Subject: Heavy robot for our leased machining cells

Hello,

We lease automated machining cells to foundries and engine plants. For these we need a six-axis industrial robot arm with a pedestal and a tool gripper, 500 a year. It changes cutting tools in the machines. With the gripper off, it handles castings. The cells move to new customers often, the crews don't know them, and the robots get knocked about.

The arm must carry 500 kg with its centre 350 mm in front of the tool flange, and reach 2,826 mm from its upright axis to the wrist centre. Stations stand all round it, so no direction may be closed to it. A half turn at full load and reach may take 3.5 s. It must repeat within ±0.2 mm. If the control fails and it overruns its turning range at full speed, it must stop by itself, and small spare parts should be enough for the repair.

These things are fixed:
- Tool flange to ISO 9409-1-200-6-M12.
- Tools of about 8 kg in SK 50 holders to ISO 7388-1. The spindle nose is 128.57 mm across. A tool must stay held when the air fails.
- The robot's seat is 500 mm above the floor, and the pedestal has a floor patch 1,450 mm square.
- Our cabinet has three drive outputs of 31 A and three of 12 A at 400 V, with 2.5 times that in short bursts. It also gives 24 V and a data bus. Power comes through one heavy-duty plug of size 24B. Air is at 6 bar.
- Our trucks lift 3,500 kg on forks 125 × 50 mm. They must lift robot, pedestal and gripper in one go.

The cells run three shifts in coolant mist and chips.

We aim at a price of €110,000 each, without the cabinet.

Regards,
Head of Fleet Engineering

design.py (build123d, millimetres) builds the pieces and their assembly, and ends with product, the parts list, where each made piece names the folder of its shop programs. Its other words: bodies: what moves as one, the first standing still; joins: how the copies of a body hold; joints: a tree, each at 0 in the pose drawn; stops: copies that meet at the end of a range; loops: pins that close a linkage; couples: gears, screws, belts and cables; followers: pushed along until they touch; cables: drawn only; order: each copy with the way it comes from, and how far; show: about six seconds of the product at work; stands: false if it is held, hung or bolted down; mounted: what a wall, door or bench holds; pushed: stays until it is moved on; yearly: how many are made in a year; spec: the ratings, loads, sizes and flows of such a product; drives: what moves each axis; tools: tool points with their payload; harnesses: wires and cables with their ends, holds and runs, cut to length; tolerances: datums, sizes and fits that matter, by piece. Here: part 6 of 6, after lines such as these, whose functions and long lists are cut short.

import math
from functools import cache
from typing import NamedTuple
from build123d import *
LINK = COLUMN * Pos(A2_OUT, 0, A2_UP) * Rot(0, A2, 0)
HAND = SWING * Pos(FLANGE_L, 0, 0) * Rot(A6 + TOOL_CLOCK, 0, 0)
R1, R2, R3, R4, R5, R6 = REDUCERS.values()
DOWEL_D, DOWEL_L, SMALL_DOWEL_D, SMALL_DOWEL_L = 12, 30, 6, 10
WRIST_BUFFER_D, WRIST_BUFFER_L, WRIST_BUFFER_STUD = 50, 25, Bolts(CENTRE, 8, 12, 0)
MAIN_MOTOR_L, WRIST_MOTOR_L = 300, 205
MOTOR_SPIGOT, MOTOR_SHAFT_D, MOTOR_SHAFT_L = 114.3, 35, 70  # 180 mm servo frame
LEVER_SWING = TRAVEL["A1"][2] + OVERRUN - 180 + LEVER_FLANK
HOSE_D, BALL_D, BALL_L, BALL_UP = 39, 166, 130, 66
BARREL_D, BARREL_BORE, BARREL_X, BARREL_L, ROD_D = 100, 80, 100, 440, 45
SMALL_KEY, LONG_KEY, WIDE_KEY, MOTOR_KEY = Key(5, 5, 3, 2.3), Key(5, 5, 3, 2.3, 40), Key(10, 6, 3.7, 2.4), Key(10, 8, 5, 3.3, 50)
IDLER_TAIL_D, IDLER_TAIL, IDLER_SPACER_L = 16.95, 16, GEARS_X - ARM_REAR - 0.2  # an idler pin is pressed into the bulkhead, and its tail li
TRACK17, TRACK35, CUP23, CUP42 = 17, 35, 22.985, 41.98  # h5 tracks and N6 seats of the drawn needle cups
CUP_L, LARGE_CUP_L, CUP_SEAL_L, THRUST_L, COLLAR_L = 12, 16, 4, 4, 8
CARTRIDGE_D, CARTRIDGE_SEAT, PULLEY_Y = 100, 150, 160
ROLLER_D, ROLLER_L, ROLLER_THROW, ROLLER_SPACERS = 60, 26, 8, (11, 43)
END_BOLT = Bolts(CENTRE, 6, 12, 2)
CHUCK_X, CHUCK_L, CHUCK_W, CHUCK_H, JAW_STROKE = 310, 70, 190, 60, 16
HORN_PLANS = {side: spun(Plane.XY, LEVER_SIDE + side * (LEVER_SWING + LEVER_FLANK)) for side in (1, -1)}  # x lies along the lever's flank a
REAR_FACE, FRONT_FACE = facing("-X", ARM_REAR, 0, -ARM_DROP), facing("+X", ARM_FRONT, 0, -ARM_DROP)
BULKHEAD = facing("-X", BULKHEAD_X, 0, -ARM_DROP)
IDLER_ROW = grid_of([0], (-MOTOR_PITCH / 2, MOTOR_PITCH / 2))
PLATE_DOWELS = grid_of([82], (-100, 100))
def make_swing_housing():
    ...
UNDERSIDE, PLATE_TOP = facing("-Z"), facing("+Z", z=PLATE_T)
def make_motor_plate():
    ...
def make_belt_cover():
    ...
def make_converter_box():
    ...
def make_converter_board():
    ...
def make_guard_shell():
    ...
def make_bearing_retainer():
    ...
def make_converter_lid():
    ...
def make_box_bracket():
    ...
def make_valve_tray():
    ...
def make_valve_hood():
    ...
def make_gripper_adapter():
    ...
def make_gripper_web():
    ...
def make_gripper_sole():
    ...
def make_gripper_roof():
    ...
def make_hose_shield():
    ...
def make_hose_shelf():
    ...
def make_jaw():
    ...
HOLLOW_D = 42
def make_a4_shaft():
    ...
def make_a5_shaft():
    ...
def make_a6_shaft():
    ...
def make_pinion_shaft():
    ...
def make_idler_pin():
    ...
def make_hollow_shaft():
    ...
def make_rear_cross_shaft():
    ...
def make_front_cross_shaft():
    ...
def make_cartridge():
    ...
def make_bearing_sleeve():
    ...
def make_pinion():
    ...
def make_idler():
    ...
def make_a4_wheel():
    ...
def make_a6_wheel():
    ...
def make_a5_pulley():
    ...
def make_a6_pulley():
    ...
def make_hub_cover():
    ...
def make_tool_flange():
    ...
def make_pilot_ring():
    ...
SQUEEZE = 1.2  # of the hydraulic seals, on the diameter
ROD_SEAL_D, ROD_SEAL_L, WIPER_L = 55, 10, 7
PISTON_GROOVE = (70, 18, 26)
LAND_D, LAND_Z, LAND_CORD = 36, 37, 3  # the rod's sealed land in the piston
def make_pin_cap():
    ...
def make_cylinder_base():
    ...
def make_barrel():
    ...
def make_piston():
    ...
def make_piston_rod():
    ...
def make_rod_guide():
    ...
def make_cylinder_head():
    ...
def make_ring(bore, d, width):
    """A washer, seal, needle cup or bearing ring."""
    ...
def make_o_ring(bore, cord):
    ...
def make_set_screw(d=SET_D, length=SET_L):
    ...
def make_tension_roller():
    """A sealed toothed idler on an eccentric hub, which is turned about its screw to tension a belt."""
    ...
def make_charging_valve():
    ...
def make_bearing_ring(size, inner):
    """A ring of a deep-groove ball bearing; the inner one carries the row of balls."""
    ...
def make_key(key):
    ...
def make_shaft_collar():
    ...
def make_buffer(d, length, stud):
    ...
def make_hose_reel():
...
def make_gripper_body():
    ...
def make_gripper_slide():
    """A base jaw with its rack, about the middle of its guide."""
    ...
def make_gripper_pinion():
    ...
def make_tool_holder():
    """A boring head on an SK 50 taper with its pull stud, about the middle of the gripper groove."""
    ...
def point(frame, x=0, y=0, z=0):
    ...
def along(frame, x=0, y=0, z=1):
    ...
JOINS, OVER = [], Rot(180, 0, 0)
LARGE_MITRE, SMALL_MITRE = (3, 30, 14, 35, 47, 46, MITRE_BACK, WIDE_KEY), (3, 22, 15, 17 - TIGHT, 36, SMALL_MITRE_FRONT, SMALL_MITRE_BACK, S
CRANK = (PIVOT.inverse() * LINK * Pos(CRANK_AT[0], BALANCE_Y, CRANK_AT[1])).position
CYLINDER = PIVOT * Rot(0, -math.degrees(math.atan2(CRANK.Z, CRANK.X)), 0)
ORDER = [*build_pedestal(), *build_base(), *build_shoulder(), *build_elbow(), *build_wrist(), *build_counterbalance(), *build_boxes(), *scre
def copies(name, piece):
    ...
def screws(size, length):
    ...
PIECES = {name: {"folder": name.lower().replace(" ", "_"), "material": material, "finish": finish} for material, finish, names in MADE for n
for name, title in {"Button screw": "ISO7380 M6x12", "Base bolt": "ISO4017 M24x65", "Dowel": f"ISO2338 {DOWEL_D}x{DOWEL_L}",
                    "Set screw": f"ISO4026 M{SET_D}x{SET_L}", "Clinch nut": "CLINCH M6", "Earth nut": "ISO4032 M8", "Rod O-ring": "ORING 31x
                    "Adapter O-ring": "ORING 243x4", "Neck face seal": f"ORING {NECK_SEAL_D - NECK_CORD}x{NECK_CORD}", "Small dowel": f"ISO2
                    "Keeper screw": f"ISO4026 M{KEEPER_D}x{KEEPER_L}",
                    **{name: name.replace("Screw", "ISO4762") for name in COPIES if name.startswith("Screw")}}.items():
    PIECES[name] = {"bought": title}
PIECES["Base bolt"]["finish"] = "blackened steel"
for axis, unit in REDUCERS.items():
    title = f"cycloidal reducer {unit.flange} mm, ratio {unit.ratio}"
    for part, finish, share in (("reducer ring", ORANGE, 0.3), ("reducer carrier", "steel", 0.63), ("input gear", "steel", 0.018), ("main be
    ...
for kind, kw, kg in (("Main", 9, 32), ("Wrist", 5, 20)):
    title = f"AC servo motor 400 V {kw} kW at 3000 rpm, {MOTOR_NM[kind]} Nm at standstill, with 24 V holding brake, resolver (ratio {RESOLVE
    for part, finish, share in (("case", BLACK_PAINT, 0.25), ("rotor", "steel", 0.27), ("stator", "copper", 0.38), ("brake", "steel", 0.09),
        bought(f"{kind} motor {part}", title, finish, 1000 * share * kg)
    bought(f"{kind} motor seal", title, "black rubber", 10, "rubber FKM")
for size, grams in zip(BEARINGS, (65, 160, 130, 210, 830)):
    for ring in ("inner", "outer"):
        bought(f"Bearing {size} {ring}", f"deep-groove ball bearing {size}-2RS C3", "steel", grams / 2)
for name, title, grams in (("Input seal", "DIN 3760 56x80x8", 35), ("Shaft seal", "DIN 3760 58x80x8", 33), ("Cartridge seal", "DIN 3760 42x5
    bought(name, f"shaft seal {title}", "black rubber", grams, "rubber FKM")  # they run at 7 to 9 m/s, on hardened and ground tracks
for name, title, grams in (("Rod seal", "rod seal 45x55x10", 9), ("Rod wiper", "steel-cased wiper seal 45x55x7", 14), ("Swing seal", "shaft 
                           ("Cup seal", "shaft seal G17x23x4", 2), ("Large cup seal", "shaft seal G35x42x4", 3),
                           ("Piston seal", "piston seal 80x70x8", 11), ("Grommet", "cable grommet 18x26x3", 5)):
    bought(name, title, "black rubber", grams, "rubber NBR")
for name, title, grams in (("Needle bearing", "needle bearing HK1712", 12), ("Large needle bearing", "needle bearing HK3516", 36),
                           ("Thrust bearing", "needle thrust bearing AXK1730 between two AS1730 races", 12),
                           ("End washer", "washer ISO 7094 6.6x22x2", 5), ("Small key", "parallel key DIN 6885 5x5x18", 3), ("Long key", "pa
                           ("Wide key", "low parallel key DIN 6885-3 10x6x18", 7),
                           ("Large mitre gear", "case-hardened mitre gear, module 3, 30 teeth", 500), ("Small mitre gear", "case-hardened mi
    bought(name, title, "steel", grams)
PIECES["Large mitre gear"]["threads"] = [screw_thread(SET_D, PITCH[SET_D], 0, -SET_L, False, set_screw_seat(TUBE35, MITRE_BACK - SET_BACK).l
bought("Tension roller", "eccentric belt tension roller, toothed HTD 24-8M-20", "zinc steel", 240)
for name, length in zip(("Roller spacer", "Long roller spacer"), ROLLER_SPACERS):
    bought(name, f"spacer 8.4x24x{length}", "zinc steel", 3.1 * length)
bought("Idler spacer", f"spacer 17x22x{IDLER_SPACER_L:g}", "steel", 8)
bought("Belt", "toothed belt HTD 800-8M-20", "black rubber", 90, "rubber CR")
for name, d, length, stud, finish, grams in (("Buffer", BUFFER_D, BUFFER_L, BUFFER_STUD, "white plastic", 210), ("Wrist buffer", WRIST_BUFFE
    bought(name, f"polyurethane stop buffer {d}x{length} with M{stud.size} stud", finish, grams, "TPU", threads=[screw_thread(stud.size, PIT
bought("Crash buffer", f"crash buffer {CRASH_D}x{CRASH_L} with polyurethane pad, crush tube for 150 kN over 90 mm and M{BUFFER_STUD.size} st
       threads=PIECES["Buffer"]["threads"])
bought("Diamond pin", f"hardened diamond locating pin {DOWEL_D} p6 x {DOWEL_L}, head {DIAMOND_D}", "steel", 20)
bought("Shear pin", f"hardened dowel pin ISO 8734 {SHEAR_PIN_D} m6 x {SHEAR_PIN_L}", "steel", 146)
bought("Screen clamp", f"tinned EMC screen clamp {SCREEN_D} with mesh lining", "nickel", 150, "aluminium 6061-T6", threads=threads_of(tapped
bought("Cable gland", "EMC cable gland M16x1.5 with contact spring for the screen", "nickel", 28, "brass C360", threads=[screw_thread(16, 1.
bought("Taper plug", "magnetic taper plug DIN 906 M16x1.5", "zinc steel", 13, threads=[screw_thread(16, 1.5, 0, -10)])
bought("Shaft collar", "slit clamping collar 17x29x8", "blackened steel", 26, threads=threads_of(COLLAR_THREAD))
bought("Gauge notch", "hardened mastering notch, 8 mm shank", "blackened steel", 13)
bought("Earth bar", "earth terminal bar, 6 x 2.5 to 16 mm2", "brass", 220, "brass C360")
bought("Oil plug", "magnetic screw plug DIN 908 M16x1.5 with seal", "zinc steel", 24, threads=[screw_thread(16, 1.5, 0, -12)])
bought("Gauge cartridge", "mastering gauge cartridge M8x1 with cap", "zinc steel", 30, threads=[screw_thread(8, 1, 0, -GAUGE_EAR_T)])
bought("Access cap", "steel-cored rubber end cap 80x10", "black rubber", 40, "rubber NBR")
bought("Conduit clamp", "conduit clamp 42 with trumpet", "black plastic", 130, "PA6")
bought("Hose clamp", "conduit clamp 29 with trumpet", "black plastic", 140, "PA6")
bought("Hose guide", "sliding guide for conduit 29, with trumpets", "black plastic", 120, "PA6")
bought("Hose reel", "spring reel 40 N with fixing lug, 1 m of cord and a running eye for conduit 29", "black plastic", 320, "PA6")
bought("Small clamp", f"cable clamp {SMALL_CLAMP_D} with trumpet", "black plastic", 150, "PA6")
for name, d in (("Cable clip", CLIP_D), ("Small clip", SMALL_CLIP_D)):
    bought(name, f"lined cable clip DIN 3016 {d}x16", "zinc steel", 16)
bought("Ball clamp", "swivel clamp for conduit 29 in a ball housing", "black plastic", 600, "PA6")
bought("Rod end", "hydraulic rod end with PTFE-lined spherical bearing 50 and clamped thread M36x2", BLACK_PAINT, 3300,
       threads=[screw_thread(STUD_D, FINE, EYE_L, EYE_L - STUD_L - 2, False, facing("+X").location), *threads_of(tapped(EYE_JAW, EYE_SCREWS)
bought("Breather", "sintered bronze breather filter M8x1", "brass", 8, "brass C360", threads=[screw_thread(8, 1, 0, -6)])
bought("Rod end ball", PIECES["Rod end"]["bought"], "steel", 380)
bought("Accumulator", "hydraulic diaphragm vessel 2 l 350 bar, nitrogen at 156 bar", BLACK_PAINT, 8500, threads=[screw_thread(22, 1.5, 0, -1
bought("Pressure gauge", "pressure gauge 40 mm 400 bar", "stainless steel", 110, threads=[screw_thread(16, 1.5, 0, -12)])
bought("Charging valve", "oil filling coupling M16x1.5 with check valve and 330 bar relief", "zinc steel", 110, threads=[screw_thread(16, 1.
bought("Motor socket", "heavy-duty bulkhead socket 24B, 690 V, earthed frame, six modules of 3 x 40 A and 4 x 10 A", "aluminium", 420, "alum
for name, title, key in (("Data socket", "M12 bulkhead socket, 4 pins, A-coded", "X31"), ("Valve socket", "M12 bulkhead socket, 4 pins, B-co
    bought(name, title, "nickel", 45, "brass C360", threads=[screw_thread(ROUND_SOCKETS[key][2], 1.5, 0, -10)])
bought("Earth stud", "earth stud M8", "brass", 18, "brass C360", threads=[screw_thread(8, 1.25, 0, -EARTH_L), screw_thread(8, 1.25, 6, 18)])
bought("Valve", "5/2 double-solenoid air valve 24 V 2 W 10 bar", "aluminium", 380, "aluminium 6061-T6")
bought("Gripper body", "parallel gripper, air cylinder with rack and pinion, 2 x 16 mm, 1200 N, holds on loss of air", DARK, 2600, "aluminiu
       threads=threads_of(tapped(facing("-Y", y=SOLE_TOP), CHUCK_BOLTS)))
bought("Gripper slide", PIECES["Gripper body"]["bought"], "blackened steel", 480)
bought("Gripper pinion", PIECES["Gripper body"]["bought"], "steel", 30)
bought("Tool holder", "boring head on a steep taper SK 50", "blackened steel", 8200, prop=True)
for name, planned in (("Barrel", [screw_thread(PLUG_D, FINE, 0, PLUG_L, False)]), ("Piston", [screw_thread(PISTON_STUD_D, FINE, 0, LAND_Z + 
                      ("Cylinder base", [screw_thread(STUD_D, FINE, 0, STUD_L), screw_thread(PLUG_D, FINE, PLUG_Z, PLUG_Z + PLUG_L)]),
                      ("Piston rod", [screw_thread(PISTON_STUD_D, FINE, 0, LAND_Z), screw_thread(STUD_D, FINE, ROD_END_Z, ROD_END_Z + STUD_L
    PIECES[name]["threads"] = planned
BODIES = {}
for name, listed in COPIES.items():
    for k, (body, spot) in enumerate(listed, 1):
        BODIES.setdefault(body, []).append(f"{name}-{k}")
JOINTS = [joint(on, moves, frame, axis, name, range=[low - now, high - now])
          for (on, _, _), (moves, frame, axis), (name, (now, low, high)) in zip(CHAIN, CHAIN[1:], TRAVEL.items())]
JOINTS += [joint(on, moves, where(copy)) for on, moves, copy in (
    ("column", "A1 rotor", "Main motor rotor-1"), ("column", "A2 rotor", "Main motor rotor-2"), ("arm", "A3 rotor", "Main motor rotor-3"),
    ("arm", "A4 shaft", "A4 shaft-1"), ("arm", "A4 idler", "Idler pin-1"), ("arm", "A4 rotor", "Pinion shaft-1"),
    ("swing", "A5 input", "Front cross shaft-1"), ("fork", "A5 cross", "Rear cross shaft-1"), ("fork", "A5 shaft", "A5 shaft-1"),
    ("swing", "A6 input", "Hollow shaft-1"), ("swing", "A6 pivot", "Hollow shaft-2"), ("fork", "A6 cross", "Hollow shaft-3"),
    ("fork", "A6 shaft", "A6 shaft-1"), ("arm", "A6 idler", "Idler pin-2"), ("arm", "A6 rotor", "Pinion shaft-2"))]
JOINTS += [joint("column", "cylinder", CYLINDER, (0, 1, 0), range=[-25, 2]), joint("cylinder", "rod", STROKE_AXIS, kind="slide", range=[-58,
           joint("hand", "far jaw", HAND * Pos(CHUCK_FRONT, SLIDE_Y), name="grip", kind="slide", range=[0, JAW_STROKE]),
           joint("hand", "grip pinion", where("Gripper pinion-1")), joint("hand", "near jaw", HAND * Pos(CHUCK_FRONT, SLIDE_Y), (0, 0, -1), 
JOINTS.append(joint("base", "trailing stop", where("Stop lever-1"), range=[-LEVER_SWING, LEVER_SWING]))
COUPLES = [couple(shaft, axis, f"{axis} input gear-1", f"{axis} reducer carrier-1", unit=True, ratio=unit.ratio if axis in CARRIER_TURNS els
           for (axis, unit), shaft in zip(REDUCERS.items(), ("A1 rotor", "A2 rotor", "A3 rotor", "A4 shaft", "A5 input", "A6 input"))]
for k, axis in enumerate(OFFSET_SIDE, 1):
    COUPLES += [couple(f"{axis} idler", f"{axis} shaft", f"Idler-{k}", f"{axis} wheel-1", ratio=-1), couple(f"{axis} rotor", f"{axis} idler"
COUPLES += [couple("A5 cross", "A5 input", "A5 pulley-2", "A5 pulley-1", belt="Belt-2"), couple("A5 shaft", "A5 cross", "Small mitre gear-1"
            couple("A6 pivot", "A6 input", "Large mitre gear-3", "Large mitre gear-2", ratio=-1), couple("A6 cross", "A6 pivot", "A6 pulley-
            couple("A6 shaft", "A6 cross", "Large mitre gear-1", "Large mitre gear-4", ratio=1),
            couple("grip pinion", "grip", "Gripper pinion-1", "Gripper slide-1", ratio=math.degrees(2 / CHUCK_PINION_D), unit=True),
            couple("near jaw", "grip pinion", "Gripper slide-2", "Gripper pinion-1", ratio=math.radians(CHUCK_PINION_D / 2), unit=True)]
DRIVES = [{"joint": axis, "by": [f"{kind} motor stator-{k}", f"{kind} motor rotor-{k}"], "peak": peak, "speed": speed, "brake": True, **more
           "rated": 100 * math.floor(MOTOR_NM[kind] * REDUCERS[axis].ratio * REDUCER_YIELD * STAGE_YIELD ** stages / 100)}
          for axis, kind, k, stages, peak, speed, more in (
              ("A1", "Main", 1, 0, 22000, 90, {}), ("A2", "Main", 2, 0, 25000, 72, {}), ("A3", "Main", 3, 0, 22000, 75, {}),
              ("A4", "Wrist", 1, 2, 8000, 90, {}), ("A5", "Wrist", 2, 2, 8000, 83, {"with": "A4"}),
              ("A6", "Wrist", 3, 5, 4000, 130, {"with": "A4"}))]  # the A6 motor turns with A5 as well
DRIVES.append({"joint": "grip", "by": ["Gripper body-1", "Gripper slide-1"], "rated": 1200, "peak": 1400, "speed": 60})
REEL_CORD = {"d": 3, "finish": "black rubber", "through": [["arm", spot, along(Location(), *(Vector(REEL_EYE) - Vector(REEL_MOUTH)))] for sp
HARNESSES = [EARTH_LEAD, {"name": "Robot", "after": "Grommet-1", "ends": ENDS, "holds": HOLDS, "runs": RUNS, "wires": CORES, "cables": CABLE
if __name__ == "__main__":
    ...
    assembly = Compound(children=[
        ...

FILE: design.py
        *copies("A4 shaft", make_a4_shaft()),  # A4 shaft
        *copies("Rear cross shaft", make_rear_cross_shaft()),  # Rear cross shaft
        *copies("Front cross shaft", make_front_cross_shaft()),  # Front cross shaft
        *copies("Wrist buffer", make_buffer(WRIST_BUFFER_D, WRIST_BUFFER_L, WRIST_BUFFER_STUD)),  # Wrist buffer
        *copies("A6 shaft", make_a6_shaft()),  # A6 shaft
        *copies("A5 shaft", make_a5_shaft()),  # A5 shaft
        *copies("Bearing sleeve", make_bearing_sleeve()),  # Bearing sleeve
        *copies("Bearing 6007 inner", make_bearing_ring("6007", inner=True)),  # Bearing 6007 inner
        *copies("Bearing 6007 outer", make_bearing_ring("6007", inner=False)),  # Bearing 6007 outer
        *copies("Wide key", make_key(WIDE_KEY)),  # Wide key
        *copies("Large mitre gear", make_mitre_gear(*LARGE_MITRE)),  # Large mitre gear
        *copies("Set screw", make_set_screw()),  # Set screw
        *copies("Needle bearing", make_ring(TRACK17 + 0.04, 23, CUP_L)),  # Needle bearing
        *copies("Cup seal", make_ring(TRACK17 - 0.4, 23.1, CUP_SEAL_L)),  # Cup seal
        *copies("Shaft collar", make_shaft_collar()),  # Shaft collar
        *copies("Thrust bearing", make_ring(TRACK17 + 0.1, 30, THRUST_L)),  # Thrust bearing
        *copies("Long key", make_key(LONG_KEY)),  # Long key
        *copies("Small key", make_key(SMALL_KEY)),  # Small key
        *copies("Small mitre gear", make_mitre_gear(*SMALL_MITRE)),  # Small mitre gear
        *copies("End washer", make_ring(6.6, 22, END_BOLT.grip)),  # End washer
        *copies("A4 reducer ring", make_reducer_ring(R4)),  # A4 reducer ring
        *copies("A4 reducer carrier", make_reducer_carrier(R4)),  # A4 reducer carrier
        *copies("A4 input gear", make_input_gear(*INPUT_GEARS["A4"])),  # A4 input gear
        *copies("A4 main bearing", make_main_bearing(R4)),  # A4 main bearing
        *copies("A4 output seal", make_output_seal(R4)),  # A4 output seal
        *copies("A4 spigot seal", make_spigot_seal(R4)),  # A4 spigot seal
        *copies("A4 face seal", make_face_seal(R4)),  # A4 face seal
        *copies("Large needle bearing", make_ring(TRACK35 + 0.04, 42, LARGE_CUP_L)),  # Large needle bearing
        *copies("Large cup seal", make_ring(TRACK35 - 0.4, 42.1, CUP_SEAL_L)),  # Large cup seal
        *copies("Swing housing", make_swing_housing()),  # Swing housing
        *copies("Cartridge", make_cartridge()),  # Cartridge
        *copies("Cartridge seal", make_ring(HOLLOW_D - 0.6, 56.2, 7)),  # Cartridge seal
        *copies("Swing seal", make_ring(CARTRIDGE_D - 0.8, 120.2, 12)),  # Swing seal
        *copies("Hollow shaft", make_hollow_shaft()),  # Hollow shaft
        *copies("A6 reducer ring", make_reducer_ring(R6)),  # A6 reducer ring
        *copies("A6 reducer carrier", make_reducer_carrier(R6)),  # A6 reducer carrier
        *copies("A6 input gear", make_input_gear(*INPUT_GEARS["A6"])),  # A6 input gear
        *copies("A6 main bearing", make_main_bearing(R6)),  # A6 main bearing
        *copies("A6 output seal", make_output_seal(R6)),  # A6 output seal
        *copies("A6 spigot seal", make_spigot_seal(R6)),  # A6 spigot seal
        *copies("A6 face seal", make_face_seal(R6)),  # A6 face seal
        *copies("Tool flange", make_tool_flange()),  # Tool flange
        *copies("A5 reducer ring", make_reducer_ring(R5)),  # A5 reducer ring
        *copies("A5 reducer carrier", make_reducer_carrier(R5)),  # A5 reducer carrier
        *copies("A5 input gear", make_input_gear(*INPUT_GEARS["A5"])),  # A5 input gear
        *copies("A5 main bearing", make_main_bearing(R5)),  # A5 main bearing
        *copies("A5 output seal", make_output_seal(R5)),  # A5 output seal
        *copies("A5 spigot seal", make_spigot_seal(R5)),  # A5 spigot seal
        *copies("A5 face seal", make_face_seal(R5)),  # A5 face seal
        *copies("Bearing 61920 inner", make_bearing_ring("61920", inner=True)),  # Bearing 61920 inner
        *copies("Bearing 61920 outer", make_bearing_ring("61920", inner=False)),  # Bearing 61920 outer
        *copies("Hub cover", make_hub_cover()),  # Hub cover
        *copies("A6 pulley", make_a6_pulley()),  # A6 pulley
        *copies("Belt", make_belt()),  # Belt
        *copies("A5 pulley", make_a5_pulley()),  # A5 pulley
        *copies("Roller spacer", make_ring(8.4, 24, ROLLER_SPACERS[0])),  # Roller spacer
        *copies("Long roller spacer", make_ring(8.4, 24, ROLLER_SPACERS[1])),  # Long roller spacer
        *copies("Tension roller", make_tension_roller()),  # Tension roller
        *copies("Belt cover", make_belt_cover()),  # Belt cover
        *copies("Bearing 61909 inner", make_bearing_ring("61909", inner=True)),  # Bearing 61909 inner
        *copies("Bearing 61909 outer", make_bearing_ring("61909", inner=False)),  # Bearing 61909 outer
        *copies("Bearing 61913 inner", make_bearing_ring("61913", inner=True)),  # Bearing 61913 inner
        *copies("Bearing 61913 outer", make_bearing_ring("61913", inner=False)),  # Bearing 61913 outer
        *copies("Bearing retainer", make_bearing_retainer()),  # Bearing retainer
        *copies("A4 wheel", make_a4_wheel()),  # A4 wheel
        *copies("A6 wheel", make_a6_wheel()),  # A6 wheel
        *copies("Idler pin", make_idler_pin()),  # Idler pin
        *copies("Idler spacer", make_ring(TRACK17 + 0.1, 22, IDLER_SPACER_L)),  # Idler spacer
        *copies("Idler", make_idler()),  # Idler
        *copies("Pinion shaft", make_pinion_shaft()),  # Pinion shaft
        *copies("Bearing 6203 inner", make_bearing_ring("6203", inner=True)),  # Bearing 6203 inner
        *copies("Bearing 6203 outer", make_bearing_ring("6203", inner=False)),  # Bearing 6203 outer
        *copies("Pinion", make_pinion()),  # Pinion
        *copies("Motor plate", make_motor_plate()),  # Motor plate
        *copies("Wrist motor case", make_motor_case(WRIST_MOTOR_L)),  # Wrist motor case
        *copies("Wrist motor rotor", make_motor_rotor(WRIST_MOTOR_L, hollow=True)),  # Wrist motor rotor
        *copies("Wrist motor stator", make_ring(96, 156, WRIST_MOTOR_L - 104)),  # Wrist motor stator
        *copies("Wrist motor brake", make_ring(41, 130, 32)),  # Wrist motor brake
        *copies("Wrist motor resolver", make_ring(26, 60, 18)),  # Wrist motor resolver
        *copies("Wrist motor seal", make_ring(MOTOR_SHAFT_D - 0.6, 47, 7)),  # Wrist motor seal
        *copies("Cylinder head", make_cylinder_head()),  # Cylinder head
        *copies("Piston rod", make_piston_rod()),  # Piston rod
        *copies("Rod O-ring", make_o_ring(31, LAND_CORD)),  # Rod O-ring
        *copies("Piston", make_piston()),  # Piston
        *copies("Piston seal", make_ring(PISTON_GROOVE[0], BARREL_BORE + SQUEEZE, 8)),  # Piston seal
        *copies("Barrel", make_barrel()),  # Barrel
        *copies("Rod seal", make_ring(ROD_D - SQUEEZE, ROD_SEAL_D, ROD_SEAL_L)),  # Rod seal
        *copies("Rod wiper", make_ring(ROD_D - SQUEEZE, ROD_SEAL_D + 0.1, WIPER_L)),  # Rod wiper
        *copies("Breather", make_breather()),  # Breather
        *copies("Rod guide", make_rod_guide()),  # Rod guide
        *copies("Cylinder base", make_cylinder_base()),  # Cylinder base
        *copies("Rod end", make_rod_end()),  # Rod end
        *copies("Rod end ball", make_rod_end_ball()),  # Rod end ball
        *copies("Accumulator", make_accumulator()),  # Accumulator
        *copies("Pressure gauge", make_pressure_gauge()),  # Pressure gauge
        *copies("Charging valve", make_charging_valve()),  # Charging valve
        *copies("Pin cap", make_pin_cap()),  # Pin cap
        *copies("Valve tray", make_valve_tray()),  # Valve tray
        *copies("Converter box", make_converter_box()),  # Converter box
        *copies("Cable gland", make_gland()),  # Cable gland
        *copies("Converter board", make_converter_board()),  # Converter board
        *copies("Box bracket", make_box_bracket()),  # Box bracket
        *copies("Hose guide", make_conduit_clamp(HOSE_D + 10)),  # Hose guide
        *copies("Hose reel", make_hose_reel()),  # Hose reel
        *copies("Hose clamp", make_conduit_clamp(HOSE_D)),  # Hose clamp
        *copies("Valve", make_valve()),  # Valve
        *copies("Grommet", make_grommet()),  # Grommet
        *copies("Gripper sole", make_gripper_sole()),  # Gripper sole
        *copies("Gripper adapter", make_gripper_adapter()),  # Gripper adapter
        *copies("Gripper web", make_gripper_web()),  # Gripper web
        *copies("Gripper roof", make_gripper_roof()),  # Gripper roof
        *copies("Hose shield", make_hose_shield()),  # Hose shield
        *copies("Hose shelf", make_hose_shelf()),  # Hose shelf
        *copies("Ball clamp", make_ball_clamp()),  # Ball clamp
        *copies("Gripper body", make_gripper_body()),  # Gripper body
        *copies("Gripper pinion", make_gripper_pinion()),  # Gripper pinion
        *copies("Gripper slide", make_gripper_slide()),  # Gripper slide
        *copies("Jaw", make_jaw()),  # Jaw
        *copies("Tool holder", make_tool_holder()),  # Tool holder
        *copies("Pilot ring", make_pilot_ring()),  # Pilot ring
        *copies("Converter lid", make_converter_lid()),  # Converter lid
        *copies("Valve hood", make_valve_hood()),  # Valve hood
        *copies("Guard shell", make_guard_shell()),  # Guard shell
        *screws(3, 8),  # Screw M3x8
        *screws(4, 10),  # Screw M4x10
        *screws(5, 12),  # Screw M5x12
        *screws(6, 12),  # Screw M6x12
        *screws(6, 16),  # Screw M6x16
        *screws(6, 20),  # Screw M6x20
        *screws(6, 45),  # Screw M6x45
        *screws(6, 75),  # Screw M6x75
        *screws(6, 80),  # Screw M6x80
        *screws(8, 12),  # Screw M8x12
        *screws(8, 20),  # Screw M8x20
        *screws(8, 35),  # Screw M8x35
        *screws(8, 50),  # Screw M8x50
        *screws(8, 80),  # Screw M8x80
        *screws(10, 25),  # Screw M10x25
        *screws(10, 30),  # Screw M10x30
        *screws(10, 35),  # Screw M10x35
        *screws(10, 40),  # Screw M10x40
        *screws(12, 25),  # Screw M12x25
        *screws(12, 35),  # Screw M12x35
        *screws(12, 40),  # Screw M12x40
        *screws(12, 45),  # Screw M12x45
        *screws(12, 180),  # Screw M12x180
        *screws(16, 60),  # Screw M16x60
        *screws(16, 70),  # Screw M16x70
        *screws(16, 100),  # Screw M16x100
        *screws(20, 70),  # Screw M20x70
    ])


def close_places(dowel_face, idler_face):
    """The motor plate goes on over its dowels and both idler pins at once, so these holes are measured and held within a zone of 0.03."""
    holes = [(dowel_face, spot, DOWEL_D) for spot in PLATE_DOWELS] + [(idler_face, spot, TRACK17) for spot in IDLER_ROW]
    return {"features": [{"at": point(face.location, *spot, -5), "d": d, "position": 0.03} for face, spot, d in holes]}


product = {
    "name": "Six-axis heavy-payload robot with tool gripper",
    "yearly": 500,
    "pieces": PIECES,
    "bodies": BODIES,
    "joins": JOINS,
    "joints": JOINTS,
    "loops": [{"between": ["rod", "link"], "at": point(CYLINDER, CRANK.length), "axis": along(LINK, 0, 1, 0)}],
    "stops": [{"joint": "trailing stop", "at": side * LEVER_SWING, "between": ["Stop lever-1", f"Crash buffer-{k}"]} for k, side in enumerate(HORN_PLANS, 1)],
    "followers": [{"joint": "trailing stop", "between": ["Stop lever-1", "Stop lug-1"], "pushed": True}],
    "couples": COUPLES,
    "drives": DRIVES,
    "tools": [{"on": "Tool flange-1", "at": point(HAND), "payload_kg": 500}],
    "cables": [REEL_CORD],
    "harnesses": HARNESSES,
    "order": ORDER,
    "tolerances": {"Arm": close_places(REAR_FACE, BULKHEAD), "Motor plate": close_places(UNDERSIDE, UNDERSIDE), "together": [["Cable duct", "Gauge bracket"]]},
    "show": [{"move": {"A1": 70, "A2": 45, "A3": -35, "A4": -90, "A5": -75, "A6": 90}, "seconds": 1.5},
             {"move": {"A1": 110, "A2": 80, "A3": -60, "A4": -90, "A5": -85, "A6": 0}, "seconds": 1.5},
             {"move": {"grip": JAW_STROKE}, "seconds": 0.4}, {"move": {"grip": 0}, "seconds": 0.4},
             {"move": {"A1": 0, "A2": 0, "A3": 0, "A4": 0, "A5": 0, "A6": 0}, "seconds": 2.2}],
    "stands": False,
    "mounted": ["Pedestal foot-1"],
    "spec": {"grams": 1000 * (2375 + 385 + 65),
             "loads": [{"on": "Tool flange-1", "newtons": 4900, "way": [0, 0, -1], "at": point(HAND, 350)}, {"in": "Barrel-1", "bar": 287}],
             "mates": [["Tool flange-1", "PCD 200"]]},
}
